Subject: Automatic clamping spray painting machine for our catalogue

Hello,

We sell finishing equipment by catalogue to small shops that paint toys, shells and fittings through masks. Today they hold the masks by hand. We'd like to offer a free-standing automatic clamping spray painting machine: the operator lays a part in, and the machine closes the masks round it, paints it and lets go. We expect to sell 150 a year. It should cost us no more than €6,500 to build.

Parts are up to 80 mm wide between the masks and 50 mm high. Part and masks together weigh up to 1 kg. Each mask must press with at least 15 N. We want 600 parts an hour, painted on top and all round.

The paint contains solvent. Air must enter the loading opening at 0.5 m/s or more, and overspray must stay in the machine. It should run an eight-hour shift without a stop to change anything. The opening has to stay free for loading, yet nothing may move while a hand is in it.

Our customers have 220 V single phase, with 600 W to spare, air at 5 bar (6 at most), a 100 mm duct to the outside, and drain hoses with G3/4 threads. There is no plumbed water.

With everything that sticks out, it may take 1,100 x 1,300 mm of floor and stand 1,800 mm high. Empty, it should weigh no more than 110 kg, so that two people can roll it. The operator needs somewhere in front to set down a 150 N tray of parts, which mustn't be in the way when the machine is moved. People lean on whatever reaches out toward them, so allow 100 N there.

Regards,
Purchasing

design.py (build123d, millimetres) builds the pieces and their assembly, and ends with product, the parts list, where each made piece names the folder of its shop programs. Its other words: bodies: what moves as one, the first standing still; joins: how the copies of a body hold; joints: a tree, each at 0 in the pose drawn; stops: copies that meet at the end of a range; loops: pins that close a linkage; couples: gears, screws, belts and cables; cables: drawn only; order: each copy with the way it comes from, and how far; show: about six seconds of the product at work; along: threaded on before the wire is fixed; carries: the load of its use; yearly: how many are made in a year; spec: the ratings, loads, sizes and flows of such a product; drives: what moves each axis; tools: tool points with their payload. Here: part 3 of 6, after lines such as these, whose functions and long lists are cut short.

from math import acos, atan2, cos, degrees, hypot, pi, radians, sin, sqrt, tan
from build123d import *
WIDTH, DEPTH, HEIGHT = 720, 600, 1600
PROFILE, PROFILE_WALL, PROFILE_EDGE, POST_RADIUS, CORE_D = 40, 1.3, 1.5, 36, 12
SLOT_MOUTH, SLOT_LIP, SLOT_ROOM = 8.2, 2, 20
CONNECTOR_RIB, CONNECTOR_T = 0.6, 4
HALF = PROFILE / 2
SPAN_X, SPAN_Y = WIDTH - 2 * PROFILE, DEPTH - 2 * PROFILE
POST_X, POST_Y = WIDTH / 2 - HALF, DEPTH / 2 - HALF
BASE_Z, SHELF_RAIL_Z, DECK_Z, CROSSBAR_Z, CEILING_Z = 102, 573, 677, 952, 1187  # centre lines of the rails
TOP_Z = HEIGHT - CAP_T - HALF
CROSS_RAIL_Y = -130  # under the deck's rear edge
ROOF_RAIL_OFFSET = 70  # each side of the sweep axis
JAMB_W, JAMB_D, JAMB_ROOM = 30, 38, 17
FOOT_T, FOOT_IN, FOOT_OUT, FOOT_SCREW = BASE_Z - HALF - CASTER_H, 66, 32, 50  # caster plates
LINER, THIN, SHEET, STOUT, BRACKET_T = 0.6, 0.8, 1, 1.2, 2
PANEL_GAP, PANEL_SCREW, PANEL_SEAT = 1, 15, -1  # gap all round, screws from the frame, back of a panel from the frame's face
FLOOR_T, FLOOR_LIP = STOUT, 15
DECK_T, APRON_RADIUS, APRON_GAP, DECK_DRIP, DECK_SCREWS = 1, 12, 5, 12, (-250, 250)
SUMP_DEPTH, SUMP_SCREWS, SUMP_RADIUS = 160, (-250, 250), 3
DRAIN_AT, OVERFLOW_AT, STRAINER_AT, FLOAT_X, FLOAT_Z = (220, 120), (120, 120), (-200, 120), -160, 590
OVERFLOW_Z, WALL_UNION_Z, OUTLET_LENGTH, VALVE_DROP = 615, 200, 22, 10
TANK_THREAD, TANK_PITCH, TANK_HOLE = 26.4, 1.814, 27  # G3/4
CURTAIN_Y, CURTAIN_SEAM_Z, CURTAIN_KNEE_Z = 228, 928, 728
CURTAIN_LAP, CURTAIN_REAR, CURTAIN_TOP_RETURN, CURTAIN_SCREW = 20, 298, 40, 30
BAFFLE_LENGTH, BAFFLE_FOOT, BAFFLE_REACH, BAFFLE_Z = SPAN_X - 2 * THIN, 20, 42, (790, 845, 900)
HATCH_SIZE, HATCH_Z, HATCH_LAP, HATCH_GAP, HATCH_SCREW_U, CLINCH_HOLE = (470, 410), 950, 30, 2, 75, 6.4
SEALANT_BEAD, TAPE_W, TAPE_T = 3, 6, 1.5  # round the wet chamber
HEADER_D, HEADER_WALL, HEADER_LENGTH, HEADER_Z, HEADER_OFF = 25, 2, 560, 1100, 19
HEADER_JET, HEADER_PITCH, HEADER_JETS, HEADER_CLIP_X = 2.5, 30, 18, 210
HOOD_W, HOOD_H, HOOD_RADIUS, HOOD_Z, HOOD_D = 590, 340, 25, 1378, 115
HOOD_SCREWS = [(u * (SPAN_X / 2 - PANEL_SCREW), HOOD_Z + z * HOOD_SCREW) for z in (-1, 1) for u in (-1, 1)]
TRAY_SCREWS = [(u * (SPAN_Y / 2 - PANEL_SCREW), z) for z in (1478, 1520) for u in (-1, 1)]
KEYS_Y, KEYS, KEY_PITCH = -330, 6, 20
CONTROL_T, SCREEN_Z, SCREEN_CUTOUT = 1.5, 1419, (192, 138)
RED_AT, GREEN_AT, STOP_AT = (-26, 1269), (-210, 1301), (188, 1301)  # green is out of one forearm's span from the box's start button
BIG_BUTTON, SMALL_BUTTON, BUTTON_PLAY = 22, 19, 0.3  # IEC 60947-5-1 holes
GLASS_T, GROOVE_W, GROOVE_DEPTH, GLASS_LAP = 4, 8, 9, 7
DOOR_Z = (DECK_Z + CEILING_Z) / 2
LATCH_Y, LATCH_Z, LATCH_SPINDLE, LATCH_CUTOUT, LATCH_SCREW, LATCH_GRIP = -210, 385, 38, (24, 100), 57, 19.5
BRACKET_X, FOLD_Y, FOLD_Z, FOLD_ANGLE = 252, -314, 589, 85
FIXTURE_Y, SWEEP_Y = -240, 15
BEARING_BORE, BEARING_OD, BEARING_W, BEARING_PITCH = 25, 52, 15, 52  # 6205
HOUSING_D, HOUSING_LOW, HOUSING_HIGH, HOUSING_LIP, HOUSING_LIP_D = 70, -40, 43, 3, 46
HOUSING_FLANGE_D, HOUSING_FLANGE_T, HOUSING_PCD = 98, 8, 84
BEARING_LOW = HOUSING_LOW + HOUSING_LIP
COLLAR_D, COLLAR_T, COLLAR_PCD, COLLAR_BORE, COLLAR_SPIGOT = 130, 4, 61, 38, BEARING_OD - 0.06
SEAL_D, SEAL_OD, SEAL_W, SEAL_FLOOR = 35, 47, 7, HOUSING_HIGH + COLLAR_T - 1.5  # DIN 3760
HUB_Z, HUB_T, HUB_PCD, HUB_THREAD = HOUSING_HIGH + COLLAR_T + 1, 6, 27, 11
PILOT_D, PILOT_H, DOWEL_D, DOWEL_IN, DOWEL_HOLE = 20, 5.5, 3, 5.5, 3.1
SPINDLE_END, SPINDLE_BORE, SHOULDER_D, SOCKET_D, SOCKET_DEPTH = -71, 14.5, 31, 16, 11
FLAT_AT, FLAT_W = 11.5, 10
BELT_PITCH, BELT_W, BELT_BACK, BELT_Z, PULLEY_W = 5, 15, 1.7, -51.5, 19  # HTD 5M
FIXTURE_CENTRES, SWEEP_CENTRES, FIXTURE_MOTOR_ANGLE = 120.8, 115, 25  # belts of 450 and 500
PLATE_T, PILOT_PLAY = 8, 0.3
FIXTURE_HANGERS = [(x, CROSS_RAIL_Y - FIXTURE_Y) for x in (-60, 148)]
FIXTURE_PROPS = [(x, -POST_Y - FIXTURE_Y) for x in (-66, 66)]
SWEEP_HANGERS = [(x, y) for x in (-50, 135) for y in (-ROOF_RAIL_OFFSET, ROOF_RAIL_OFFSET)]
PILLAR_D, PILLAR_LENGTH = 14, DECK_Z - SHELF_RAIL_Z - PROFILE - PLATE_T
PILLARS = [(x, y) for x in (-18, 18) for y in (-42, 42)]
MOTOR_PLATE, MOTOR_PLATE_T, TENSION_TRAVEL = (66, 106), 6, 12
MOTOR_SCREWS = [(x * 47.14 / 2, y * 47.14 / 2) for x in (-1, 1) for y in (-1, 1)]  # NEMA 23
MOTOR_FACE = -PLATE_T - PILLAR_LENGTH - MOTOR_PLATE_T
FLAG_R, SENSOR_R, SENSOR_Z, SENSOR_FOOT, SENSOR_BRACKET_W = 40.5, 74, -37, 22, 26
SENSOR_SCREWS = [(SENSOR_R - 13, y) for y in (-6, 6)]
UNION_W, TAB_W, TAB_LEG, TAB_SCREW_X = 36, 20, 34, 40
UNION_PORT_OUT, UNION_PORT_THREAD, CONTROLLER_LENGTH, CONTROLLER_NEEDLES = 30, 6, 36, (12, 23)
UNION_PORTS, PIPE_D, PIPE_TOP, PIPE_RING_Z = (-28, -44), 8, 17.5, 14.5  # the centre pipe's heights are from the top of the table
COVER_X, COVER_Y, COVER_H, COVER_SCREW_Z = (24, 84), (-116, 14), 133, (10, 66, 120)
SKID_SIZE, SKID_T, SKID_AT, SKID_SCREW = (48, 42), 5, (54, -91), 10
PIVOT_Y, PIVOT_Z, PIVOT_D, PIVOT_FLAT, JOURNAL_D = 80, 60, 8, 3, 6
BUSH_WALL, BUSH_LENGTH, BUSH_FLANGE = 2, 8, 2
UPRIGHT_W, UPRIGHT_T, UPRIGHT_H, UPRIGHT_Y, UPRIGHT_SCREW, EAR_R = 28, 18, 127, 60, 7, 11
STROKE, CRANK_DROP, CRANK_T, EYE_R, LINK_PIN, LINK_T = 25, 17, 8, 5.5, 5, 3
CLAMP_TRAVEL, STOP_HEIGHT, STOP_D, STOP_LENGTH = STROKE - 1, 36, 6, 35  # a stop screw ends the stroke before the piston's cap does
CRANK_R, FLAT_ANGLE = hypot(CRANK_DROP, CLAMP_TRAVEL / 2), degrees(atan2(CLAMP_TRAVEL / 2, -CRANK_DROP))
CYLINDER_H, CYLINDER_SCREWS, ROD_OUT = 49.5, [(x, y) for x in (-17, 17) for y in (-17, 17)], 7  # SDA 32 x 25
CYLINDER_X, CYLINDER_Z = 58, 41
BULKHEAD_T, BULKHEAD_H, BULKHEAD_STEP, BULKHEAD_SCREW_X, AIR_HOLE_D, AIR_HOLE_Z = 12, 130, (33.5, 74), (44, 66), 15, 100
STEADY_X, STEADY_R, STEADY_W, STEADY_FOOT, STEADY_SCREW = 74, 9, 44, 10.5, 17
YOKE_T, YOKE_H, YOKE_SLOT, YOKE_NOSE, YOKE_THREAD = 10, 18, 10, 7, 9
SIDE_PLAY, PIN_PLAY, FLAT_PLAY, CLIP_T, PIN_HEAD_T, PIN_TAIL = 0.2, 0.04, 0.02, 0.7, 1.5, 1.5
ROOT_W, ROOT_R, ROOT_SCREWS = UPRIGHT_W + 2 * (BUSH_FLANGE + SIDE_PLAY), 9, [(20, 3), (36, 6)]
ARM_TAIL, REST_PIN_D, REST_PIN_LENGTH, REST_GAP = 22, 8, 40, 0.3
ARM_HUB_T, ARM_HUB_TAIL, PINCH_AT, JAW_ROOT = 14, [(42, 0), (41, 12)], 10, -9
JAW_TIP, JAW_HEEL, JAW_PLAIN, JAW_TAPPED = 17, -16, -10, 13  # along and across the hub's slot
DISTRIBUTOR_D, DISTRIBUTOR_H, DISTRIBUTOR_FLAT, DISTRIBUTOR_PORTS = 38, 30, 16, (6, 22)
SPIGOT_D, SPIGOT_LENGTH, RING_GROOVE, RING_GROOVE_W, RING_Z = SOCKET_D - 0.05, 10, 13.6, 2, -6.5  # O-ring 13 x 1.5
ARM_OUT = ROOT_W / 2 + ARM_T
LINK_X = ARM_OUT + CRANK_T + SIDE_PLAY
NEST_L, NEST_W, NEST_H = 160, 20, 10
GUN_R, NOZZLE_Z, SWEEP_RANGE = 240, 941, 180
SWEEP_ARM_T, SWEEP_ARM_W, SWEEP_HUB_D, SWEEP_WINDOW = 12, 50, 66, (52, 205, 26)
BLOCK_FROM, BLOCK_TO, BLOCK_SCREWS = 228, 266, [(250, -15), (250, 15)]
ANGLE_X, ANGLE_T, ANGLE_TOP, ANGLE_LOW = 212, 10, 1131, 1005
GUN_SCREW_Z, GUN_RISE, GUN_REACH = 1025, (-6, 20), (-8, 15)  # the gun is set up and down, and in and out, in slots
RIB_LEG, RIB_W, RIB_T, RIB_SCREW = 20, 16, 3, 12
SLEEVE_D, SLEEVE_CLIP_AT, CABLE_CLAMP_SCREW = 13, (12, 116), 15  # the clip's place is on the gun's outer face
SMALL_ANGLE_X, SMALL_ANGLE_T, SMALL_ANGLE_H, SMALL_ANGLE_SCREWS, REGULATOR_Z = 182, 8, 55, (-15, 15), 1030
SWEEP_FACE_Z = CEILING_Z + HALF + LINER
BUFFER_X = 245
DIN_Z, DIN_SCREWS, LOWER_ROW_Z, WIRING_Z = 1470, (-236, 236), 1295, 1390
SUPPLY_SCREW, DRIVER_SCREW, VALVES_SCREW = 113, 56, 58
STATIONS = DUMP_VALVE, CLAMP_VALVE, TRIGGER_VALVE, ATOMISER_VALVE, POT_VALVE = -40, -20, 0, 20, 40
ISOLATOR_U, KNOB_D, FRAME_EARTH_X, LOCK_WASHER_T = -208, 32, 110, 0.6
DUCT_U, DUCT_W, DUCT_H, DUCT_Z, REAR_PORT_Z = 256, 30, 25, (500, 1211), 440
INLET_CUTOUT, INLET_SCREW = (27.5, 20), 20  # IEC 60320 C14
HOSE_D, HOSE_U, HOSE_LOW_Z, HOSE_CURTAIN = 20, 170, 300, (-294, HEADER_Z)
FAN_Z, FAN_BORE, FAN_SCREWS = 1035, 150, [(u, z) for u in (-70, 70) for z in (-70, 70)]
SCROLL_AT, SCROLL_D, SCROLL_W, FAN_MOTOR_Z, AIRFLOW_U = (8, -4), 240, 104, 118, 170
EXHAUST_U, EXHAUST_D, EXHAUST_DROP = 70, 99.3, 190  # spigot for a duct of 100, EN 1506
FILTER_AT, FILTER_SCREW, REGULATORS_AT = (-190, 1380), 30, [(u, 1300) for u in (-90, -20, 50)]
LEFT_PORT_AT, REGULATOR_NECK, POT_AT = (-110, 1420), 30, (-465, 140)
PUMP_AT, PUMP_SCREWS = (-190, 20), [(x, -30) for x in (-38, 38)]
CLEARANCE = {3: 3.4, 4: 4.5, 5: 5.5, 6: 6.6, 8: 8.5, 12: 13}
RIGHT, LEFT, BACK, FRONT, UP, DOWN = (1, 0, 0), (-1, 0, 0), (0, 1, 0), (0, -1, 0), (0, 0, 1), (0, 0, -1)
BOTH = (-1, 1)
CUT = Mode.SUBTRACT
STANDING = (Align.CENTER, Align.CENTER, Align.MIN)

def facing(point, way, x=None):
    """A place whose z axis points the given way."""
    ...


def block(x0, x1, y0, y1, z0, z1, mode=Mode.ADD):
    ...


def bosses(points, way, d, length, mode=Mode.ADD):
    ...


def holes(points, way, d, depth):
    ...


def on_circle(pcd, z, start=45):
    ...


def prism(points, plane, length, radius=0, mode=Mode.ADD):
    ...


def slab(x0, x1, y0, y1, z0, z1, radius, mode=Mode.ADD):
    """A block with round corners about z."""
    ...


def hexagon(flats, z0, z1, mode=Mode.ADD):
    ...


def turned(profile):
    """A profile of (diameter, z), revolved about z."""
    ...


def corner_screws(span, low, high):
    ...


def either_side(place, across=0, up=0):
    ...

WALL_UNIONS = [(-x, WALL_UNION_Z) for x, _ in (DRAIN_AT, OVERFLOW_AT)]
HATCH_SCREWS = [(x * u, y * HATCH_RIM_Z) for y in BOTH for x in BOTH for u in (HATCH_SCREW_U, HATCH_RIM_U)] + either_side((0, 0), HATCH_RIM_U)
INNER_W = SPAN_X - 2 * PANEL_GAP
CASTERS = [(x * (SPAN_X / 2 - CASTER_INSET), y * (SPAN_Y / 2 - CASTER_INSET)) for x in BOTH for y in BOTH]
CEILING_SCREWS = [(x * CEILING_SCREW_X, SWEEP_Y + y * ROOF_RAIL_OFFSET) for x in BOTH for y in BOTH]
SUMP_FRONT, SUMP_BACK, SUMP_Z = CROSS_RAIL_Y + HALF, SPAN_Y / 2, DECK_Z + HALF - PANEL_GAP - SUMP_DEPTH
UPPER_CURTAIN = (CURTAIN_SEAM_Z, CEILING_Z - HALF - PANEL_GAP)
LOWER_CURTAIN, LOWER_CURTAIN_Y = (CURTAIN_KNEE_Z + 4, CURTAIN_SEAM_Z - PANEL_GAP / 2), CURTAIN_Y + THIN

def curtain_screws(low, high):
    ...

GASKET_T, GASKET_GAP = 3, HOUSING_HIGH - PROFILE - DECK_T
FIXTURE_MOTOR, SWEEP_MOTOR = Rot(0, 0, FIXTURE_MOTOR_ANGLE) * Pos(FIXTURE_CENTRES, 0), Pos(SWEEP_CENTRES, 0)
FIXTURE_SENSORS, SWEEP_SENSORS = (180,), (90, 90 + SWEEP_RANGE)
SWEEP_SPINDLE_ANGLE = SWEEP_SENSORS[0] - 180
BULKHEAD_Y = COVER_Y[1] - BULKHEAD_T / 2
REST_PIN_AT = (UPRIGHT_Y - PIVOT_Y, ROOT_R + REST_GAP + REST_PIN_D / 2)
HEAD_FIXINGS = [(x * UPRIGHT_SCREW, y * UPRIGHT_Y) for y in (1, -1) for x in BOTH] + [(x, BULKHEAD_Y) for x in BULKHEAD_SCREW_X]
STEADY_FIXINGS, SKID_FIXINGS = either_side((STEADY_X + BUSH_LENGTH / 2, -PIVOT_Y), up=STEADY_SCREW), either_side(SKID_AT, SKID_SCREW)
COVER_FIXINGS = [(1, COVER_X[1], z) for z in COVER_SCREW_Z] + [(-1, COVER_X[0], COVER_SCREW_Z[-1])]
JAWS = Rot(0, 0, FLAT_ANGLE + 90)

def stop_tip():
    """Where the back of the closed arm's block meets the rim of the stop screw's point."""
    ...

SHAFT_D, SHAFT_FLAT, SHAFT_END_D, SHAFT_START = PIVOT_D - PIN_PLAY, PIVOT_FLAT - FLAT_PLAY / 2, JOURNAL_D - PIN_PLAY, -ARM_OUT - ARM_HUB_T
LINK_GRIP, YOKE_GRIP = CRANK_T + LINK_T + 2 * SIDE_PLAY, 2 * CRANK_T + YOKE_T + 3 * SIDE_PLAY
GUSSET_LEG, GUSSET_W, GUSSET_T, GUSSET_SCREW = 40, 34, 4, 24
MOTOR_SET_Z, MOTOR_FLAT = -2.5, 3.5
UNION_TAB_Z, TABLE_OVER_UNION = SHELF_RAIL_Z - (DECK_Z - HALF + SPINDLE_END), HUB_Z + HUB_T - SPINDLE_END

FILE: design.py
def make_speed_controller():
    """One needle meters the air in, for a stroke that starts with the cylinder vented; the other meters it out. The body swivels on its stud."""
    with BuildPart() as part:
        turned([(0, -5), (6, -5), (6, 0), (11, 0), (11, CONTROLLER_LENGTH), (0, CONTROLLER_LENGTH)])
        hexagon(12, 0, 5)
        bosses([(0, 0, z) for z in CONTROLLER_NEEDLES], RIGHT, 7, 13)
        bosses([(13, 0, z) for z in CONTROLLER_NEEDLES], RIGHT, 9, 5)
        holes([(0, 0, CONTROLLER_LENGTH)], DOWN, 4, 10)
        Hole(3 / 2)
    return part.part


def make_bush(bore):
    with BuildPart() as part:
        seat, flange = bore + 2 * BUSH_WALL + 0.04, bore + 4 * BUSH_WALL
        turned([(bore, -BUSH_LENGTH), (seat - 0.6, -BUSH_LENGTH), (seat, 0.3 - BUSH_LENGTH), (seat, 0), (flange, 0), (flange, BUSH_FLANGE),
            (bore, BUSH_FLANGE)])
    return part.part


def make_cylinder_body():
    with BuildPart() as part:
        slab(-22, 22, -22, 22, -CYLINDER_H, 0, 4)
        block(-8, 8, 22, 28, -CYLINDER_H, 0)
        holes([(0, 0, -6)], DOWN, 32, STROKE + 10)
        holes([(0, 0, -6)], DOWN, 12.06, CYLINDER_H)
        holes([(0, 28, z) for z in (-6, -41)], FRONT, 4, 16)
        holes([(x, y, 0) for x, y in CYLINDER_SCREWS], DOWN, 6, 14)
    return part.part


def make_piston():
    with BuildPart() as part:
        bosses([(0, 0, -6)], DOWN, 31.94, 10)
        bosses([(0, 0, -6)], DOWN, 12, CYLINDER_H + ROD_OUT - 6)
        holes([(0, 0, -CYLINDER_H - ROD_OUT)], UP, 6, 12)
    return part.part


# Bought paint, air and water parts

GUN_FACE, GUN_PORTS = ANGLE_X + ANGLE_T - GUN_R, [(0, 60), (-8, 92), (8, 92)]  # paint, atomising air, trigger air
GUN_BOLT, GUN_CLIP = (GUN_FACE, 0, GUN_SCREW_Z - NOZZLE_Z), (-GUN_FACE, SLEEVE_CLIP_AT[0], SLEEVE_CLIP_AT[1] - CABLE_CLAMP_SCREW)


def make_spray_gun():
    with BuildPart() as part:
        turned([(0, 5), (9, 5), (20, 9), (26, 9), (28, 12), (28, 24), (25, 27), (19, 27), (21, 42), (32, 52), (32, 109), (30, 109), (30, 126), (26, 129),
            (12, 129), (12, 132), (24, 132), (24, 141), (0, 141)])
        slab(GUN_FACE, -GUN_FACE, -22, 22, 52, 109, 5)
        for side in BOTH:  # horns of the air cap
            prism([(side * 6, 10), (side * 9, 0), (side * 12.5, 0), (side * 12.5, 10)], Plane.YZ.offset(-3.5), 7)
        bosses([(0, 22, z) for z in (70, 98)], BACK, 7, 8)  # fan and atomising valves
        bosses([(0, 28, z) for z in (70, 98)], BACK, 14, 9)
        holes([GUN_BOLT], RIGHT, 8, 12)
        holes([GUN_CLIP], LEFT, 4, 9)
        holes([(x, -22, z) for x, z in GUN_PORTS], BACK, 6, 6)
        holes([(0, -22, GUN_PORTS[0][1])], BACK, 3, 24)
        holes([(0, 0, 6)], UP, 2.5, GUN_PORTS[0][1] - 6)
        holes([(0, 0, 0)], UP, 0.5, 7)
    return part.part


def make_push_fitting(tube):
    with BuildPart() as part:
        turned([(3, -5), (6, -5), (6, 0), (11, 0), (11, 10), (8, 10), (8, 11), (11, 11), (11, 13), (tube, 13), (tube, 3), (3, 3)])
    return part.part


def make_paint_regulator():
    with BuildPart() as part:
        slab(-32, 0, -22, 22, -32, 22, 2)
        bosses([(-16, 0, 22)], UP, 30, 14)
        bosses([(-16, 0, 36)], UP, 16, 12)
        holes([(0, y, 0) for y in SMALL_ANGLE_SCREWS], LEFT, 4, 10)
    return part.part


def make_paint_pot():
    with BuildPart() as part:
        turned([(0, 0), (112, 0), (120, 4), (120, 98), (128, 98), (128, 108), (0, 108), (0, 104), (117, 104), (117, 5), (0, 2)])
        bosses([(0, y, 108) for y in (-30, 30)], UP, 14, 16)
    return part.part


def make_filter_regulator():
    with BuildPart() as part:
        block(-38, 38, -10, 10, 0, 2)
        slab(-20, 20, -22, 22, 2, 44, 3)
        bosses([(0, -22, 23)], FRONT, 36, 70)  # bowl
        bosses([(0, 22, 23)], BACK, 30, 36)  # knob
        bosses([(0, 0, 44)], UP, 38, 18)  # gauge with pressure switch
        holes([(-20, 0, 23)], RIGHT, 13.2, 11)  # G1/4 inlet
        holes([(side * FILTER_SCREW, 0, 0) for side in BOTH], UP, CLEARANCE[5], 2)
    return part.part


def make_air_regulator():
    with BuildPart() as part:
        slab(-20, 20, -20, 20, -48, -STOUT, 4)
        turned([(0, -STOUT), (REGULATOR_NECK, -STOUT), (REGULATOR_NECK, 10), (27, 10), (26, 34), (0, 34)])
    return part.part


def make_valve_island():
    with BuildPart() as part:
        block(-66, 66, -28, 28, 0, 18)
        for x in STATIONS:
            block(x - 9, x + 9, -28, 28, 18, 44)
            block(x - 8, x + 8, -62, -28, 20, 46)
        block(CLAMP_VALVE - 8, CLAMP_VALVE + 8, -62, -29, 32.5, 33.5, CUT)  # two coils
        holes([(side * VALVES_SCREW, 0, 0) for side in BOTH], UP, CLEARANCE[5], 18)
    return part.part


def make_pump():
    with BuildPart() as part:
        slab(-47, 47, -55, -5, 0, 3, 4)
        block(-20, 20, -55, -5, 3, 30)
        bosses([(0, -70, 50)], BACK, 62, 100)
        bosses([(0, 30, 50)], BACK, 74, 32)
        bosses([(0, 62, 50)], BACK, 16, 28)
        bosses([(20, 46, 60)], UP, 16, 55)
        holes([(x, y, 0) for x, y in PUMP_SCREWS], UP, CLEARANCE[5], 3)
    return part.part


TANK_TAIL = [(40, 3), (40, 0), (TANK_THREAD, 0), (TANK_THREAD, -16), (16, -16), (16, -42), (12, -42)]


def make_strainer():
    with BuildPart() as part:
        turned([(0, 40), (32, 40), (32, 3), *TANK_TAIL, (12, 3), (28, 4), (28, 38), (0, 38)])
        with Locations((0, 0, 21)):
            with PolarLocations(15, 10):
                Box(6, 2, 26, mode=CUT)
    return part.part


def make_overflow():
    high = OVERFLOW_Z - SUMP_Z - THIN
    with BuildPart() as part:
        turned([(21, high), (25, high), (25, 3), *TANK_TAIL, (12, 0), (21, 5)])
    return part.part


def make_wall_union():
    with BuildPart() as part:  # its outer end is G3/4, for the workshop's drain hose
        turned([(12, 17), (TANK_THREAD, 17), (TANK_THREAD, 3), *TANK_TAIL])
    return part.part


def make_sump_outlet():
    with BuildPart() as part:
        turned([(19, 1.5), (36, 1.5), (40, 0), (TANK_THREAD, 0), (TANK_THREAD, -OUTLET_LENGTH), (19, -OUTLET_LENGTH)])
    return part.part


def make_hose_clip():
    # The wall of the hose that the band squeezes onto the tail is drawn with the clip
    with BuildPart() as part:
        Cylinder(21.6 / 2, 9, align=STANDING)
        bosses([(13, -7, 4.5)], BACK, 8, 14)
        bosses([(13, 7, 4.5)], BACK, 7, 5)
        Cylinder(16 / 2, 9, align=STANDING, mode=CUT)
    return part.part


def make_drain_valve():
    with BuildPart() as part:
        hexagon(34, 0, 14)
        bosses([(0, 0, 14)], UP, 36, 24)
        hexagon(32, 38, 52)
        bosses([(0, 0, 52)], UP, 16, 26)
        bosses([(0, 0, 25)], RIGHT, 10, 30)
        block(28, 32, -25, 25, 18, 32)
        holes([(0, 0, 0)], UP, TANK_THREAD, 14)
        holes([(0, 0, 34)], UP, 12, 44)
    return part.part


def make_float_switch():
    with BuildPart() as part:
        turned([(0, -18), (16, -18), (16, 0), (24, 0), (24, 4), (10, 4), (10, 26), (17, 26), (17, 68), (0, 68)])
    return part.part


def make_pipe_clip():
    with BuildPart() as part:
        block(-7, 7, -10, 10, 0, HEADER_OFF)
        bosses([(-7, 0, HEADER_OFF)], RIGHT, HEADER_D + 5, 14)
        holes([(-7, 0, HEADER_OFF)], RIGHT, HEADER_D, 14)
        block(-7, 7, -9, 9, HEADER_OFF, 2 * HEADER_OFF, CUT)
        holes([(0, 0, 0)], UP, CLEARANCE[4], 3)
        holes([(0, 0, 3)], UP, 8.2, 6)
    return part.part


def make_pipe_end(elbow):
    beyond = -HOSE_CURTAIN[0] - HEADER_LENGTH / 2
    with BuildPart() as part:
        bosses([(0, 0, -15)], UP, HEADER_D + 6, 40 if elbow else 18)
        if elbow:
            bosses([(0, 0, beyond)], RIGHT, 16, 36)
            holes([(0, 0, beyond)], RIGHT, 12, 36)
            holes([(0, 0, 0)], UP, HEADER_D - 2 * HEADER_WALL, 22)
        holes([(0, 0, 0)], DOWN, HEADER_D + 0.1, 15)
    return part.part


def make_fan_housing():
    """The motor stands outside the scroll, clear of the wet air; the spigot takes the duct that leads outdoors."""
    with BuildPart() as part:
        bosses([(*SCROLL_AT, 0)], UP, SCROLL_D, SCROLL_W)
        bosses([(EXHAUST_U, 0, SCROLL_W / 2)], FRONT, EXHAUST_D, EXHAUST_DROP)
        holes([(*SCROLL_AT, 2)], UP, SCROLL_D - 4, SCROLL_W - 4)
        holes([(EXHAUST_U, -20, SCROLL_W / 2)], FRONT, EXHAUST_D - 4, EXHAUST_DROP)
        holes([(0, 0, 0)], UP, FAN_BORE, 2)
        for x in range(-36, 37, 9):  # finger guard
            reach = sqrt((EXHAUST_D / 2 - 1) ** 2 - x**2)
            bosses([(EXHAUST_U + x, 10 - EXHAUST_DROP, SCROLL_W / 2 - reach)], UP, 2, 2 * reach)
        bosses([(x, y, 2) for x, y in FAN_SCREWS], UP, 12, 11)
        holes([(x, y, 0) for x, y in FAN_SCREWS], UP, 5, 11)
        bosses([(0, 0, SCROLL_W)], UP, 60, FAN_MOTOR_Z - SCROLL_W)  # shaft seal
        bosses([(0, 0, FAN_MOTOR_Z)], UP, 100, 110)
        block(-80, -40, -25, 25, FAN_MOTOR_Z + 15, FAN_MOTOR_Z + 65)  # terminal box with a socket
        bosses([(-80, 0, FAN_MOTOR_Z + 40)], LEFT, 20, 14)
        holes([(0, 0, SCROLL_W - 2)], UP, 12.06, 116)
        holes([(0, 0, FAN_MOTOR_Z + 30)], UP, 50, 50.2)
    return part.part


def make_impeller():
    with BuildPart() as part:
        turned([(FAN_BORE, 5), (180, 5), (180, 7), (FAN_BORE, 7)])
        with Locations((0, 0, 7)):
            with PolarLocations(82, 18):
                Box(13, 1.5, 85, rotation=(0, 0, 25), align=STANDING)
        turned([(0, 80), (30, 80), (30, 92), (180, 92), (180, 94), (12, 94), (12, FAN_MOTOR_Z + 98), (0, FAN_MOTOR_Z + 98)])
        bosses([(0, 0, FAN_MOTOR_Z + 30.1)], UP, 49.4, 50)
    return part.part


def make_airflow_switch():
    with BuildPart() as part:  # feels the fan's suction behind the hatch
        turned([(0, 5), (4, 5), (4, -8), (16, -8), (16, 0), (60, 0), (60, 42), (54, 45), (0, 45)])
    return part.part


# Bought controls and electrics; z points out of the panel

DISPLAY, SCREEN_CLIP_X = (156, 88), 60


def make_screen():
    w, h = SCREEN_CUTOUT[0] / 2 - 0.5, SCREEN_CUTOUT[1] / 2 - 0.5
    with BuildPart() as part:
        slab(-101.5, 101.5, -72.5, 72.5, 0, 7, 4)
        chamfer(part.edges().group_by(Axis.Z)[-1], 1)
        slab(-w, w, -h, h, -28, 0, 2)
        block(-DISPLAY[0] / 2, DISPLAY[0] / 2, -DISPLAY[1] / 2, DISPLAY[1] / 2, 5, 7, CUT)
        with Locations(*[(x * SCREEN_CLIP_X, y * h, -14) for x in BOTH for y in BOTH]):
            Box(12, 8, 6, mode=CUT)
    return part.part


def make_screen_clip():
    with BuildPart() as part:
        block(-6, 6, -4, 10, -17, -11)
        bosses([(0, 6, -CONTROL_T)], DOWN, 4, 22)
    return part.part


BEZEL_H = 10


def make_button_body():
    with BuildPart() as part:
        turned([(0, BEZEL_H), (27, BEZEL_H), (29, BEZEL_H - 2), (29, 0), (BIG_BUTTON, 0), (BIG_BUTTON, -12), (20, -12), (20, -32), (0, -32)])
    return part.part


def make_mushroom():
    with BuildPart() as part:
        turned([(0, 0), (20, 0), (20, 8), (37, 10), (38, 12), (38, 19), (35, 22), (24, 24), (0, 24.5)])
    return part.part


def make_metal_button():
    with BuildPart() as part:
        turned([(0, 3), (14, 3), (15, 1.5), (16, 1.5), (17, 2.5), (20, 2.5), (23, 0), (SMALL_BUTTON, 0), (SMALL_BUTTON, -12), (16, -12), (16, -26), (0, -26)])
    return part.part


def make_toggle():
    with BuildPart() as part:
        block(-8, 8, -14, 14, -20, -SHEET)
        turned([(0, -SHEET), (12, -SHEET), (12, 8), (4, 8), (6, 20), (4, 22), (0, 22)])
    return part.part


def make_key_strip():
    with BuildPart() as part:
        slab(-KEYS * KEY_PITCH / 2, KEYS * KEY_PITCH / 2, -12, 14, 0, 3, 3)
        with Locations((0, 0, 3)):
            with GridLocations(KEY_PITCH, 0, KEYS, 1):
                Cone(8, 5.5, 6, align=STANDING)
        bosses([(-2 * KEY_PITCH, 9, 3)], UP, 2.5, 16)  # lever of the strip's lock switch
    return part.part


def make_gland():
    with BuildPart() as part:
        turned([(10, -8), (16, -8), (16, 0), (25, 0), (25, 18), (21, 19), (21, 30), (15, 36), (10, 36)])
    return part.part


def make_din_rail():
    with BuildPart() as part:  # EN 60715, 35 x 7.5
        side = [(13.5, 0), (13.5, 6.5), (17.5, 6.5), (17.5, 7.5), (12.5, 7.5), (12.5, 1)]
        prism(side + [(-y, z) for y, z in side[::-1]], Plane.YZ.offset(DIN_SCREWS[0] - 8), 2 * (DIN_SCREWS[1] + 8))
        holes([(u, 0, 0) for u in DIN_SCREWS], UP, CLEARANCE[4], 1)
    return part.part


def make_din_device(width, depth, lever=False, knob=False):
    with BuildPart() as part:
        block(-width / 2, width / 2, -45, 45, 4, 44)
        block(-width / 2, width / 2, -23, 23, 44, depth)
        if lever:
            block(4 - width / 2, width / 2 - 4, -2, 8, depth, depth + 9)
        if knob:
            turned([(0, depth), (8, depth), (8, HOOD_D - 4), (KNOB_D, HOOD_D - 4), (KNOB_D, HOOD_D + 4), (0, HOOD_D + 4)])
            slab(-4, 4, 1 - KNOB_D / 2, KNOB_D / 2 - 1, HOOD_D, HOOD_D + 18, 3)
        block(-width / 2, width / 2, -17.5, 17.5, 6.5, 7.5, CUT)
        block(-width / 2, width / 2, -16.8, 16.8, 4, 6.5, CUT)
        with Locations((0, 0, 44)):
            with GridLocations(12, 70, int(width // 12), 2):
                Cylinder(2.5, 8, mode=CUT)
    return part.part


def make_motor_supply():
    with BuildPart() as part:
        block(-107.5, 107.5, -57.5, 57.5, 0, 30)
        block(-119, 119, -10, 10, 0, 1.5)
        holes([(-50, 0, 30)], DOWN, 56, 2)
        holes([(side * SUPPLY_SCREW, 0, 0) for side in BOTH], UP, CLEARANCE[4], 2)
    return part.part


def make_driver():
    with BuildPart() as part:
        block(-17, 17, -61, 61, 0, 3)
        block(-17, 17, -50, 50, 3, 75.5)
        for z in range(10, 70, 8):
            block(-17, -9, -50, 50, z, z + 5, CUT)
        holes([(0, side * DRIVER_SCREW, 0) for side in BOTH], UP, CLEARANCE[4], 3)
    return part.part


def make_inlet():
    with BuildPart() as part:
        slab(-25, 25, -11.5, 11.5, 0, 3, 5)
        slab(-13.5, 13.5, -9.8, 9.8, -20, 0, 2)
        slab(-12, 12, -8, 8, -14, 3, 2, CUT)
        for x, y in ((-7, -2), (0, 2), (7, -2)):
            block(x - 1, x + 1, y - 2, y + 2, -14, 0)
        holes([(side * INLET_SCREW, 0, 0) for side in BOTH], UP, CLEARANCE[3], 3)
    return part.part


def make_duct():
    """Its upper end reaches into the hood; the fan's and the airflow switch's leads leave through the lid."""
    length, branch = DUCT_Z[1] - DUCT_Z[0], FAN_Z - DUCT_Z[0]
    with BuildPart() as part:
        block(-DUCT_W / 2, DUCT_W / 2, 0, length, 0, DUCT_H)
        block(1 - DUCT_W / 2, DUCT_W / 2 - 1, 0, length, 1, DUCT_H - 1, CUT)
        block(-DUCT_W, DUCT_W, CEILING_Z + HALF - DUCT_Z[0], length, 0, 1, CUT)
        slab(-7, 7, branch - 6, branch + 16, DUCT_H - 1, DUCT_H, 3, CUT)
    return part.part


# Where each copy stands

WALLS = {"front": facing((0, -DEPTH / 2, 0), FRONT, RIGHT), "rear": facing((0, DEPTH / 2, 0), BACK, LEFT), "right": facing((WIDTH / 2, 0, 0), RIGHT, BACK),
         "left": facing((-WIDTH / 2, 0, 0), LEFT, FRONT), "top": Pos(0, 0, TOP_Z + HALF)}
OVER = Rot(180, 0, 0)


def on(wall, across, height, out=0.0):
    return WALLS[wall] * Pos(across, height, out)


def lifted(places, by):
    return [place * Pos(0, 0, by) for place in places]


def behind(places, by):
    return [place * Pos(0, 0, -by) * OVER for place in places]


def profile_at(centre, along, inward):
    return facing(centre, along, Vector(inward).cross(Vector(along)))


def way_of(place, local=UP):
    return [round(v, 6) for v in (place * Pos(*local)).position - place.position]


def point(place, *local):
    return [round(v, 3) for v in (place * Pos(*local)).position]


at = {}

# Frame
at["Post"] = [Pos(x * POST_X, y * POST_Y, BASE_Z - HALF) * Rot(0, 0, 90 * k) for k, (x, y) in enumerate(((1, -1), (1, 1), (-1, 1), (-1, -1)))]
at["Post cap"] = lifted(at["Post"], TOP_Z - BASE_Z + PROFILE) + [post * Rot(180, 0, 90) for post in at["Post"]]
LONG_RAILS = [(-1, BASE_Z), (1, BASE_Z), (1, DECK_Z), (-1, CEILING_Z), (1, CEILING_Z), (-1, TOP_Z), (1, TOP_Z)]
SIDE_RAILS = [(side, z) for z in (BASE_Z, DECK_Z, CEILING_Z, TOP_Z) for side in BOTH]
at["Long rail"] = [profile_at((0, side * POST_Y, z), RIGHT, (0, -side, 0)) for side, z in LONG_RAILS]
at["Side rail"] = [profile_at((side * POST_X, 0, z), BACK, (-side, 0, 0)) for side, z in SIDE_RAILS]
at["Cross rail"] = [profile_at((0, y, z), RIGHT, BACK) for y,
    z in ((-POST_Y, SHELF_RAIL_Z), (CROSS_RAIL_Y, DECK_Z), *either_side((SWEEP_Y, CEILING_Z), ROOF_RAIL_OFFSET), (-POST_Y, CROSSBAR_Z))]
at["Jamb"] = [profile_at((side * POST_X, (SPAN_Y - JAMB_W) / 2, DOOR_Z), UP, RIGHT) for side in BOTH]
at["Shelf upright"] = [profile_at((side * BRACKET_X, -POST_Y, (BASE_Z + SHELF_RAIL_Z) / 2), UP, BACK) for side in BOTH]


def long_rail(side, z):
    return f"Long rail-{LONG_RAILS.index((side, z)) + 1}"


def side_rail(side, z):
    return f"Side rail-{SIDE_RAILS.index((side, z)) + 1}"


def place_of(copy):
    name, _, number = copy.rpartition("-")
    return at[name][int(number) - 1]


# Each profile with connectors: its length, the way their bars point, and the profiles at its two ends
MEMBERS = {
    **{long_rail(side, z): (SPAN_X, UP if z in (BASE_Z, CEILING_Z) else DOWN, ("Post-4", "Post-1") if side < 0 else ("Post-3", "Post-2"))
        for side, z in LONG_RAILS},
    **{side_rail(side, z): (SPAN_Y, UP if z in (BASE_Z, CEILING_Z) else DOWN, ("Post-4", "Post-3") if side < 0 else ("Post-1", "Post-2"))
        for side, z in SIDE_RAILS},
    "Cross rail-1": (SPAN_X, DOWN, ("Post-4", "Post-1")),
    **{f"Cross rail-{k}": (SPAN_X, FRONT, (side_rail(-1, z), side_rail(1, z))) for k, z in ((2, DECK_Z), (3, CEILING_Z), (4, CEILING_Z))},
    **{f"Jamb-{k}": (CEILING_Z - DECK_Z - PROFILE, FRONT, (side_rail(side, DECK_Z), side_rail(side, CEILING_Z))) for k, side in enumerate(BOTH, 1)},
    **{f"Shelf upright-{k}": (SHELF_RAIL_Z - BASE_Z - PROFILE, (-side, 0, 0), (long_rail(-1, BASE_Z), "Cross rail-1")) for k, side in enumerate(BOTH, 1)},
}
CONNECTORS = [(member, host, profile_at(point(place_of(member), 0, 0, end * length / 2), way_of(place_of(member), (0, 0, end)), tail))
              for member, (length, tail, hosts) in MEMBERS.items() for end, host in zip(BOTH, hosts)]
at["Connector"] = [place for *_, place in CONNECTORS]
at["Connector screw"] = lifted(at["Connector"], SLOT_LIP + CONNECTOR_RIB + CONNECTOR_T)

# Each panel: wall, span, the levels of its rails, thickness, and these rails
PANELS = {
    "Control panel": ("front", SPAN_X, CEILING_Z, TOP_Z, CONTROL_T, long_rail(-1, CEILING_Z), long_rail(-1, TOP_Z)),
    "Upper right panel": ("right", SPAN_Y, CEILING_Z, TOP_Z, LINER, side_rail(1, CEILING_Z), side_rail(1, TOP_Z)),
    "Air panel": ("left", SPAN_Y, CEILING_Z, TOP_Z, STOUT, side_rail(-1, CEILING_Z), side_rail(-1, TOP_Z)),
    "Backplate": ("rear", SPAN_X, CEILING_Z, TOP_Z, STOUT, long_rail(1, CEILING_Z), long_rail(1, TOP_Z)),
    "Roof": ("top", SPAN_X, -POST_Y, POST_Y, SHEET, long_rail(-1, TOP_Z), long_rail(1, TOP_Z)),
    "Lower front panel": ("front", SPAN_X, BASE_Z, SHELF_RAIL_Z, SHEET, long_rail(-1, BASE_Z), "Cross rail-1"),
    "Lower left panel": ("left", SPAN_Y, BASE_Z, DECK_Z, SHEET, side_rail(-1, BASE_Z), side_rail(-1, DECK_Z)),
    "Lower rear panel": ("rear", SPAN_X, BASE_Z, DECK_Z, SHEET, long_rail(1, BASE_Z), long_rail(1, DECK_Z)),
    "Fan panel": ("rear", SPAN_X, DECK_Z, CEILING_Z, SHEET, long_rail(1, DECK_Z), long_rail(1, CEILING_Z)),
}
BLOCKS = []  # what it carries, its rail, its place, the sheet's thickness
for name, (wall, span, low, high, t, *rails) in PANELS.items():
    at[name] = [on(wall, 0, (low + high) / 2, PANEL_SEAT)]
    BLOCKS += [(name, rails[k // 2], on(wall, u, z, PANEL_SEAT) * Rot(0, 0, 180 * (k // 2)), t) for k, (u, z) in enumerate(corner_screws(span, low, high))]
BLOCKS += [("Deck", "Cross rail-1", on("front", u, z, PANEL_SEAT), DECK_T) for u, z in corner_screws(SPAN_X, SHELF_RAIL_Z, DECK_Z)[:2]]
for name, wall, screws, posts in (("Hood", "rear", HOOD_SCREWS, ("Post-2", "Post-3")), ("Paint tray", "left", TRAY_SCREWS, ("Post-3", "Post-4"))):
    BLOCKS += [(name, posts[u > 0], on(wall, u, z, PANEL_SEAT) * Rot(0, 0, 90 if u > 0 else -90), STOUT + SHEET) for u, z in screws]
at["Panel screw"] = [place * Pos(0, 0, t) for _, _, place, t in BLOCKS]
for name in ("Control panel", "Upper right panel", "Roof", "Lower left panel", "Lower rear panel",
    "Fan panel"):  # blocks without screws take a push on the panel
    wall, span, low, high, _, *rails = PANELS[name]
    for k, (_, z) in enumerate(corner_screws(span, low, high)[::2]):
        places = (GREEN_AT[0], 0, STOP_AT[0]) if (name, k) == ("Control panel", 0) else (0,)
        BLOCKS += [("Back stop", rails[k], on(wall, u, z, PANEL_SEAT) * Rot(0, 0, 180 * k), 0) for u in places]
BLOCKS += [("Base door", side_rail(1, BASE_Z), on("right", LATCH_Y, BASE_Z + HALF + PANEL_SCREW, -PROFILE - PANEL_SEAT) * Rot(0, 180, 0),
    0)]  # turned round, as the door's stop
at["Panel block"] = [place for _, _, place, _ in BLOCKS]

# Screws in slot nuts
MOUNTS = {5: [], 6: []}  # the places of the nuts
SHEET_SCREWS = []  # what each holds, and its place


def slot_screws(d, points, way, slot, grip):
    """Puts nuts into a slot that runs along 'slot', and gives the places of their screws."""
    nuts = [facing(p, way, slot) for p in points]
    MOUNTS[d] += nuts
    return lifted(nuts, grip)


def sheet_screws(holds, points, way, slot, grip):
    SHEET_SCREWS.extend((holds, place) for place in slot_screws(5, points, way, slot, grip))


at["Caster plate"] = [post * Pos(-HALF, HALF, -FOOT_T) * Rot(0, 0, -90) for post in at["Post"]]
at["Caster plate screw"] = [screw for plate in at["Caster plate"] for x, y, slot in ((-FOOT_SCREW, HALF, RIGHT), (HALF, -FOOT_SCREW, BACK))
                            for screw in slot_screws(6, [point(plate, x, y, FOOT_T)], DOWN, way_of(plate, slot), FOOT_T)]
at["Caster body"] = [Pos(x, y, 0) * Rot(0, 0, -50 if x < 0 else -115) for x, y in CASTERS]
at["Caster foot"] = [caster * Pos(13, 0, 0) for caster in at["Caster body"]]
at["Caster thumbwheel"] = lifted(at["Caster foot"], 42)
at["Caster wheel"] = [caster * facing((-27, 0, 22), RIGHT) for caster in at["Caster body"]]
at["Floor pan"] = [Pos(0, 0, BASE_Z - HALF)]
at["Caster nut"] = [Pos(x, y, BASE_Z - HALF + FLOOR_T) for x, y in CASTERS]
at["Gusset"] = [facing((side * SPAN_X / 2, -POST_Y, CROSSBAR_Z - HALF), (0, -side, 0), (-side, 0, 0)) for side in BOTH]
at["Gusset screw"] = [screw for gusset in at["Gusset"] for leg, out in ((RIGHT, BACK), (BACK, RIGHT))
                      for screw in slot_screws(6, [point(gusset, Vector(leg) * GUSSET_SCREW)], way_of(gusset, out), way_of(gusset, leg), GUSSET_T)]
at["Front glazing strip"] = [on("front", 0, (CROSSBAR_Z + CEILING_Z) / 2, -11)]
at["Front pane"] = lifted(at["Front glazing strip"], -GLASS_T / 2)

# Booth
at["Deck"], at["Ceiling"], at["Sump"] = [Pos(0, 0, DECK_Z + HALF)], [Pos(0, 0, CEILING_Z + HALF)], [Pos(0, 0, SUMP_Z)]
at["Sump end"] = [facing((side * (INNER_W / 2 - 2 * THIN), (SUMP_FRONT + SUMP_BACK) / 2, SUMP_Z + THIN), (side, 0, 0), (0, side, 0)) for side in BOTH]
sheet_screws("Deck", [(x, CROSS_RAIL_Y, DECK_Z + HALF) for x in DECK_SCREWS], UP, RIGHT, DECK_T)
sheet_screws("Ceiling", [(x, y, CEILING_Z + HALF) for x, y in CEILING_SCREWS], UP, RIGHT, LINER)
for y, way, grip in ((SUMP_FRONT, BACK, THIN), (SUMP_BACK, FRONT, THIN + LINER)):
    sheet_screws("Sump", [(x, y, DECK_Z) for x in SUMP_SCREWS], way, RIGHT, grip)
at["Flashing"] = [Pos()]
for name, levels, face in (("Upper curtain", UPPER_CURTAIN, CURTAIN_Y), ("Lower curtain", LOWER_CURTAIN, LOWER_CURTAIN_Y)):
    at[name] = [facing((0, face, sum(levels) / 2), BACK, LEFT)]
    for side in BOTH:
        sheet_screws(name, [(side * SPAN_X / 2, POST_Y, z) for z in curtain_screws(*levels)], (-side, 0, 0), UP, THIN)
at["Baffle"] = [facing((0, LOWER_CURTAIN_Y + THIN, z), BACK, LEFT) for z in BAFFLE_Z[::2]] + [facing((0, CURTAIN_REAR, BAFFLE_Z[1]), FRONT, RIGHT)]
at["Header pipe"] = [facing((0, CURTAIN_Y - HEADER_OFF, HEADER_Z), RIGHT, (0, 1, -1))]
at["Header cap"], at["Header elbow"] = ([facing((side * HEADER_LENGTH / 2, CURTAIN_Y - HEADER_OFF, HEADER_Z), (side, 0, 0), BACK)] for side in (1, -1))
at["Pipe clip"] = [facing((side * HEADER_CLIP_X, CURTAIN_Y, HEADER_Z), FRONT, RIGHT) for side in BOTH]
at["Cable clamp"] = [facing((GUN_R - GUN_FACE, SWEEP_Y + SLEEVE_CLIP_AT[0], NOZZLE_Z + SLEEVE_CLIP_AT[1]), RIGHT, DOWN)]
at["Clip screw"] = lifted([*at["Pipe clip"], at["Cable clamp"][0] * Pos(CABLE_CLAMP_SCREW, 0)], 3)
at["Clip nut"] = behind(at["Clip screw"][:2], 3 + THIN)
at["Strainer"], at["Sump outlet"], at["Overflow"] = ([Pos(*p, SUMP_Z + THIN)] for p in (STRAINER_AT, DRAIN_AT, OVERFLOW_AT))
at["Drain valve"] = behind(at["Sump outlet"], VALVE_DROP)
at["Wall union"] = [on("rear", *p) for p in WALL_UNIONS]
at["Back nut"] = behind(at["Strainer"] + at["Sump outlet"] + at["Overflow"], THIN) + behind(at["Wall union"], SHEET)
at["Float switch"] = [facing((FLOAT_X, SUMP_FRONT + THIN, FLOAT_Z), BACK)]
at["Pump"] = [Pos(*PUMP_AT, BASE_Z - HALF + FLOOR_T)]
at["Pump screw"] = behind([at["Pump"][0] * Pos(x, y) for x, y in PUMP_SCREWS], FLOOR_T)
at["Pump nut"] = behind(at["Pump screw"], FLOOR_T + 3)
TAILS = [*behind(at["Strainer"], 27), at["Pump"][0] * facing((0, 75, 50), BACK), at["Pump"][0] * Pos(20, 46, 100),
    facing((HOSE_CURTAIN[0], CURTAIN_Y + 3, HEADER_Z), BACK), *lifted(at["Drain valve"], 63), *behind(at["Overflow"] + at["Wall union"], 27)]
at["Hose clip"] = lifted(TAILS, 2)
at["Panel sealant"] = at["Fan panel"]
at["Curtain seal"] = [Pos(0, CURTAIN_Y + CURTAIN_TOP_RETURN - TAPE_W / 2, UPPER_CURTAIN[1])]
at["Hose grommet"] = [on("rear", -HOSE_CURTAIN[0], HEADER_Z)]
at["Hatch gasket"], at["Hatch"] = [on("rear", 0, HATCH_Z)], [on("rear", 0, HATCH_Z, HATCH_GAP)]
at["Hatch nut"] = behind([at["Hatch gasket"][0] * Pos(*p) for p in HATCH_SCREWS], SHEET)
at["Hatch screw"] = [at["Hatch"][0] * Pos(*p, STOUT) for p in HATCH_SCREWS]
at["Fan housing"] = at["Impeller"] = [on("rear", 0, FAN_Z, HATCH_GAP + STOUT)]
at["Fan screw"] = behind([at["Fan housing"][0] * Pos(x, y) for x, y in FAN_SCREWS], STOUT)
at["Airflow switch"] = [at["Fan housing"][0] * Pos(AIRFLOW_U, 0)]

# Rotary units: the fixture's is the first of each pair
FIXTURE, SWEEP = UNITS = [Pos(0, FIXTURE_Y, DECK_Z - HALF), Pos(0, SWEEP_Y, SWEEP_FACE_Z) * OVER]
MOTORS = [FIXTURE * FIXTURE_MOTOR, SWEEP * SWEEP_MOTOR]
at["Fixture plate"], at["Sweep plate"] = [FIXTURE], [SWEEP]
at["Bearing housing"] = at["Collar"] = UNITS
at["Spindle"] = [FIXTURE, SWEEP * Rot(0, 0, SWEEP_SPINDLE_ANGLE)]
at["Spindle dowel"] = [spindle * Pos(HUB_PCD / 2, 0, HUB_Z - DOWEL_IN) for spindle in at["Spindle"]]
at["Housing screw"] = [unit * Pos(p) for unit in UNITS for p in on_circle(HOUSING_PCD, HOUSING_FLANGE_T)]
at["Bearing outer"] = at["Bearing inner"] = [unit * Pos(0, 0, BEARING_LOW + z) for unit in UNITS for z in (0, BEARING_PITCH)]
at["Outer spacer"] = at["Inner spacer"] = lifted(UNITS, BEARING_LOW + BEARING_W)
at["Lip seal"] = lifted(UNITS, SEAL_FLOOR - SEAL_W)
at["Collar screw"] = [unit * Pos(p) for unit in UNITS for p in on_circle(COLLAR_PCD, HOUSING_HIGH + COLLAR_T, 0)]
at["Deck gasket"] = lifted([FIXTURE], HOUSING_HIGH - GASKET_GAP)
at["Hub screw"] = [SWEEP * Pos(p) for p in on_circle(HUB_PCD, HUB_Z + SWEEP_ARM_T)]
at["Sleeve collar"] = behind([SWEEP], -SPINDLE_END)
at["Fixture pulley"], at["Sweep pulley"] = ([place] for place in lifted(at["Spindle"], BELT_Z))
at["Pulley set screw"] = [spindle * facing((FLAT_AT + 12, 0, BELT_Z), RIGHT) for spindle in at["Spindle"]]
at["Flag nut"] = [spindle * Pos(-FLAG_R, 0, BELT_Z + PULLEY_W / 2) for spindle in at["Spindle"]]
at["Home flag"] = lifted(at["Flag nut"], 4.7)
at["Locknut"] = lifted(behind(UNITS, PULLEY_W / 2), -BELT_Z)
at["Pillar"] = [motor * Pos(x, y, MOTOR_FACE + MOTOR_PLATE_T) for motor in MOTORS for x, y in PILLARS] + [FIXTURE * Pos(x, y, -PLATE_T - PILLAR_LENGTH)
    for x, y in FIXTURE_PROPS]
at["Pillar washer"] = behind(at["Pillar"][:8], MOTOR_PLATE_T)
at["Pillar screw"] = lifted(at["Pillar washer"], 1.6)
at["Motor plate"] = at["Motor rotor"] = lifted(MOTORS, MOTOR_FACE)
at["Motor stator"] = [place * Rot(0, 0, -90) for place in at["Motor plate"]]
at["Motor screw"] = behind([plate * Pos(x, y) for plate in at["Motor plate"] for x, y in MOTOR_SCREWS], 5)
at["Motor pulley"] = lifted(MOTORS, BELT_Z)
at["Motor set screw"] = [place * facing((MOTOR_FLAT + 8, 0, MOTOR_SET_Z), RIGHT) for place in at["Motor pulley"]]
at["Fixture belt"], at["Sweep belt"] = [FIXTURE * Rot(0, 0, FIXTURE_MOTOR_ANGLE) * Pos(0, 0, BELT_Z)], lifted([SWEEP], BELT_Z)
at["Sensor bracket"] = [unit * Rot(0, 0, angle) * Pos(SENSOR_R, 0, -PLATE_T) for unit, angles in zip(UNITS, (FIXTURE_SENSORS, SWEEP_SENSORS))
    for angle in angles]
at["Sensor bracket screw"] = behind([place * Pos(x - SENSOR_R, y) for place in at["Sensor bracket"] for x, y in SENSOR_SCREWS], BRACKET_T)
at["Proximity switch"] = [place * facing((0, 0, SENSOR_Z + PLATE_T), RIGHT, BACK) for place in at["Sensor bracket"]]
at["Sensor nut"] = behind(at["Proximity switch"], BRACKET_T)
at["Plate screw"] = (slot_screws(6, [point(FIXTURE, x, y) for x, y in FIXTURE_HANGERS], DOWN, RIGHT, PLATE_T)
                     + slot_screws(6, [point(SWEEP, x, y, LINER) for x, y in SWEEP_HANGERS], UP, RIGHT, PLATE_T + LINER))
at["Prop screw"] = slot_screws(6, [place.position for place in at["Pillar"][8:]], UP, RIGHT, PILLAR_LENGTH + PLATE_T)
at["Union rotor"] = at["Union body"] = lifted([FIXTURE], SPINDLE_END)
at["Speed controller"] = [at["Union body"][0] * facing((-UNION_PORT_OUT, 0, z), LEFT, BACK) for z in UNION_PORTS]
at["Pipe seal"] = lifted(at["Union rotor"], TABLE_OVER_UNION + PIPE_RING_Z)
at["Torque tab"] = [Pos(UNION_W / 2, -SPAN_Y / 2, SHELF_RAIL_Z)]
at["Tab screw"] = [facing((UNION_W / 2 + BRACKET_T, FIXTURE_Y, SHELF_RAIL_Z), RIGHT)]
sheet_screws("Torque tab", [(TAB_SCREW_X, -SPAN_Y / 2, SHELF_RAIL_Z)], BACK, RIGHT, BRACKET_T)
at["Buffer"] = slot_screws(6, [(side * BUFFER_X, SWEEP_Y + ROOF_RAIL_OFFSET, CEILING_Z - HALF) for side in BOTH], DOWN, RIGHT, 0)

# Clamp head: the rear arm is the first of each pair
at["Table"] = lifted([FIXTURE], HUB_Z)
HEAD = FIXTURE * Pos(0, 0, HUB_Z + HUB_T)
at["Distributor"], at["Spigot seal"] = [HEAD], lifted([HEAD], RING_Z)
at["Distributor screw"] = [HEAD * Pos(p) for p in on_circle(HUB_PCD, DISTRIBUTOR_H)]
at["Distributor fitting"] = [HEAD * facing((0, DISTRIBUTOR_FLAT, z), BACK) for z in DISTRIBUTOR_PORTS]
PIVOTS = [HEAD * facing((0, side * PIVOT_Y, PIVOT_Z), (side, 0, 0), (0, side, 0)) for side in (1, -1)]
IDLE, DRIVE = (facing(pivot.position, RIGHT, way_of(pivot * Rot(0, 0, FLAT_ANGLE), RIGHT)) for pivot in PIVOTS)
at["Upright"] = at["Arm block"] = PIVOTS
at["Bush"] = [pivot * turn * Pos(0, 0, UPRIGHT_W / 2) for pivot in PIVOTS for turn in (Rot(), OVER)]
at["Idle shaft"], at["Drive shaft"] = [IDLE], [DRIVE]
at["Arm plate"], at["Opposite arm plate"] = lifted(PIVOTS, ROOT_W / 2), lifted(PIVOTS, -ARM_OUT)
at["Rest pin"] = [pivot * Pos(*REST_PIN_AT, -REST_PIN_LENGTH / 2) for pivot in PIVOTS]
CRANK_SIDES = list(zip(PIVOTS, (1, -1)))  # the hubs are on the other side
at["Arm screw"] = [pivot * facing((x, y, side * ARM_OUT), (0, 0, side)) for pivot, side in CRANK_SIDES for x, y in ROOT_SCREWS]
at["Arm hub"] = [pivot * Pos(0, 0, -side * (ARM_OUT + ARM_HUB_T / 2)) for pivot, side in CRANK_SIDES]
at["Arm hub screw"] = [pivot * facing((x, y, side * SHAFT_START), (0, 0, -side)) for pivot, side in CRANK_SIDES for x, y in ROOT_SCREWS]
at["Pinch screw"] = [hub * JAWS * facing((PINCH_AT, JAW_PLAIN, 0), FRONT) for hub in at["Arm hub"]]
# The rear arm, last in the chain, is the one that is stopped: the cylinder then takes up the play of yoke, pins and link.
at["Stop screw"] = [PIVOTS[0] * facing((stop_tip() - STOP_LENGTH, STOP_HEIGHT, 0), LEFT)]
at["Stop nut"] = [PIVOTS[0] * facing((UPRIGHT_Y - PIVOT_Y - UPRIGHT_T / 2, STOP_HEIGHT, 0), LEFT)]
at["Crank"] = [IDLE * Pos(0, 0, ARM_OUT + CRANK_T / 2), DRIVE * Pos(0, 0, LINK_X + LINK_T + SIDE_PLAY + CRANK_T / 2),
               *[DRIVE * Pos(0, 0, CYLINDER_X + side * ((YOKE_T + CRANK_T) / 2 + SIDE_PLAY)) * OVER for side in BOTH]]
at["Crank set screw"] = [crank * facing((SHAFT_FLAT + 6, 0, 0), RIGHT) for crank in at["Crank"]]
at["Link"] = [HEAD * facing((LINK_X, -CLAMP_TRAVEL / 2, PIVOT_Z), RIGHT, (0, -PIVOT_Y, CRANK_DROP))]
at["Link pin"] = [IDLE * Pos(0, CRANK_R, LINK_X + LINK_T) * Rot(0, 180, 0), DRIVE * Pos(0, CRANK_R, LINK_X)]
at["Yoke pin"] = [DRIVE * Pos(0, -CRANK_R, CYLINDER_X + (YOKE_GRIP - SIDE_PLAY) / 2) * OVER]
at["Pin clip"] = lifted(at["Link pin"], LINK_GRIP) + lifted(at["Yoke pin"], YOKE_GRIP)
at["Bulkhead"] = [HEAD * facing((0, COVER_Y[1], 0), FRONT, RIGHT)]
at["Cylinder body"] = at["Piston"] = [HEAD * facing((CYLINDER_X, COVER_Y[1] - BULKHEAD_T, CYLINDER_Z), BACK, LEFT)]
at["Cylinder screw"] = [at["Piston"][0] * Pos(x, y, BULKHEAD_T) for x, y in CYLINDER_SCREWS]
at["Yoke"] = [facing(point(at["Piston"][0], 0, 0, -CYLINDER_H - ROD_OUT), RIGHT, FRONT)]
at["Yoke stud"] = behind(at["Piston"], CYLINDER_H + ROD_OUT + YOKE_THREAD)
at["Steady"] = [HEAD * facing((STEADY_X, -PIVOT_Y, PIVOT_Z), RIGHT, BACK)]
at["Steady bush"] = behind(at["Steady"], 0)
at["Head screw"], at["Skid"] = (behind([HEAD * Pos(x, y) for x, y in places], HUB_T) for places in (HEAD_FIXINGS, [SKID_AT]))
at["Steady screw"] = [HEAD * Pos(x, y, STEADY_FOOT) for x, y in STEADY_FIXINGS]
at["Skid screw"] = behind([HEAD * Pos(x, y) for x, y in SKID_FIXINGS], HUB_T + SKID_T)
at["Head cover"] = [HEAD * facing((COVER_X[1], sum(COVER_Y) / 2, COVER_H / 2), LEFT, FRONT)]
at["Cover side"] = [HEAD * facing((COVER_X[0], 0, 0), RIGHT, BACK)]
at["Cover screw"] = [HEAD * facing((x, BULKHEAD_Y, z), (side, 0, 0)) for side, x, z in COVER_FIXINGS]
at["Nest"] = [HEAD * Pos(0, 0, UPRIGHT_H) * Rot(0, 0, 90)]
at["Nest screw"] = [HEAD * Pos(0, side * UPRIGHT_Y, UPRIGHT_H + NEST_H) for side in BOTH]

# Gun carrier
at["Sweep arm"] = lifted([SWEEP], HUB_Z)
at["Gun block"] = [Pos(BLOCK_FROM, SWEEP_Y, ANGLE_TOP)]
at["Gun bracket"] = [facing((ANGLE_X, SWEEP_Y, ANGLE_TOP), FRONT, DOWN)]
at["Block washer"] = [Pos(x, SWEEP_Y + y, ANGLE_TOP - ANGLE_T) * OVER for x, y in BLOCK_SCREWS]
at["Block screw"] = lifted(at["Block washer"], 1.6)
at["Spray gun"] = [GUN := Pos(GUN_R, SWEEP_Y, NOZZLE_Z)]
at["Gun washer"] = [facing((ANGLE_X, SWEEP_Y, GUN_SCREW_Z), LEFT)]
at["Gun screw"] = lifted(at["Gun washer"], 1.6)
at["Bracket rib"] = [at["Gun bracket"][0] * Pos(ANGLE_T, ANGLE_T)]
at["Rib screw"] = [at["Bracket rib"][0] * place for place in (facing((RIB_SCREW, RIB_T, 0), BACK), facing((RIB_T, RIB_SCREW, 0), RIGHT))]
at["Push fitting"], at["Air fitting"] = ([GUN * facing((x, -22, z), FRONT) for x, z in GUN_PORTS[k::2]] for k in (0, 1))
at["Regulator bracket"] = [facing((SMALL_ANGLE_X, SWEEP_Y, ANGLE_LOW - SMALL_ANGLE_T), FRONT, RIGHT)]
at["Paint regulator"] = [Pos(SMALL_ANGLE_X, SWEEP_Y, REGULATOR_Z)]
at["Angle screw"] = ([facing((SMALL_ANGLE_X + SMALL_ANGLE_T, SWEEP_Y + y, REGULATOR_Z), RIGHT) for y in SMALL_ANGLE_SCREWS]
                     + [Pos(ANGLE_X + ANGLE_T / 2, SWEEP_Y + y, ANGLE_LOW - SMALL_ANGLE_T) * OVER for y in SMALL_ANGLE_SCREWS])
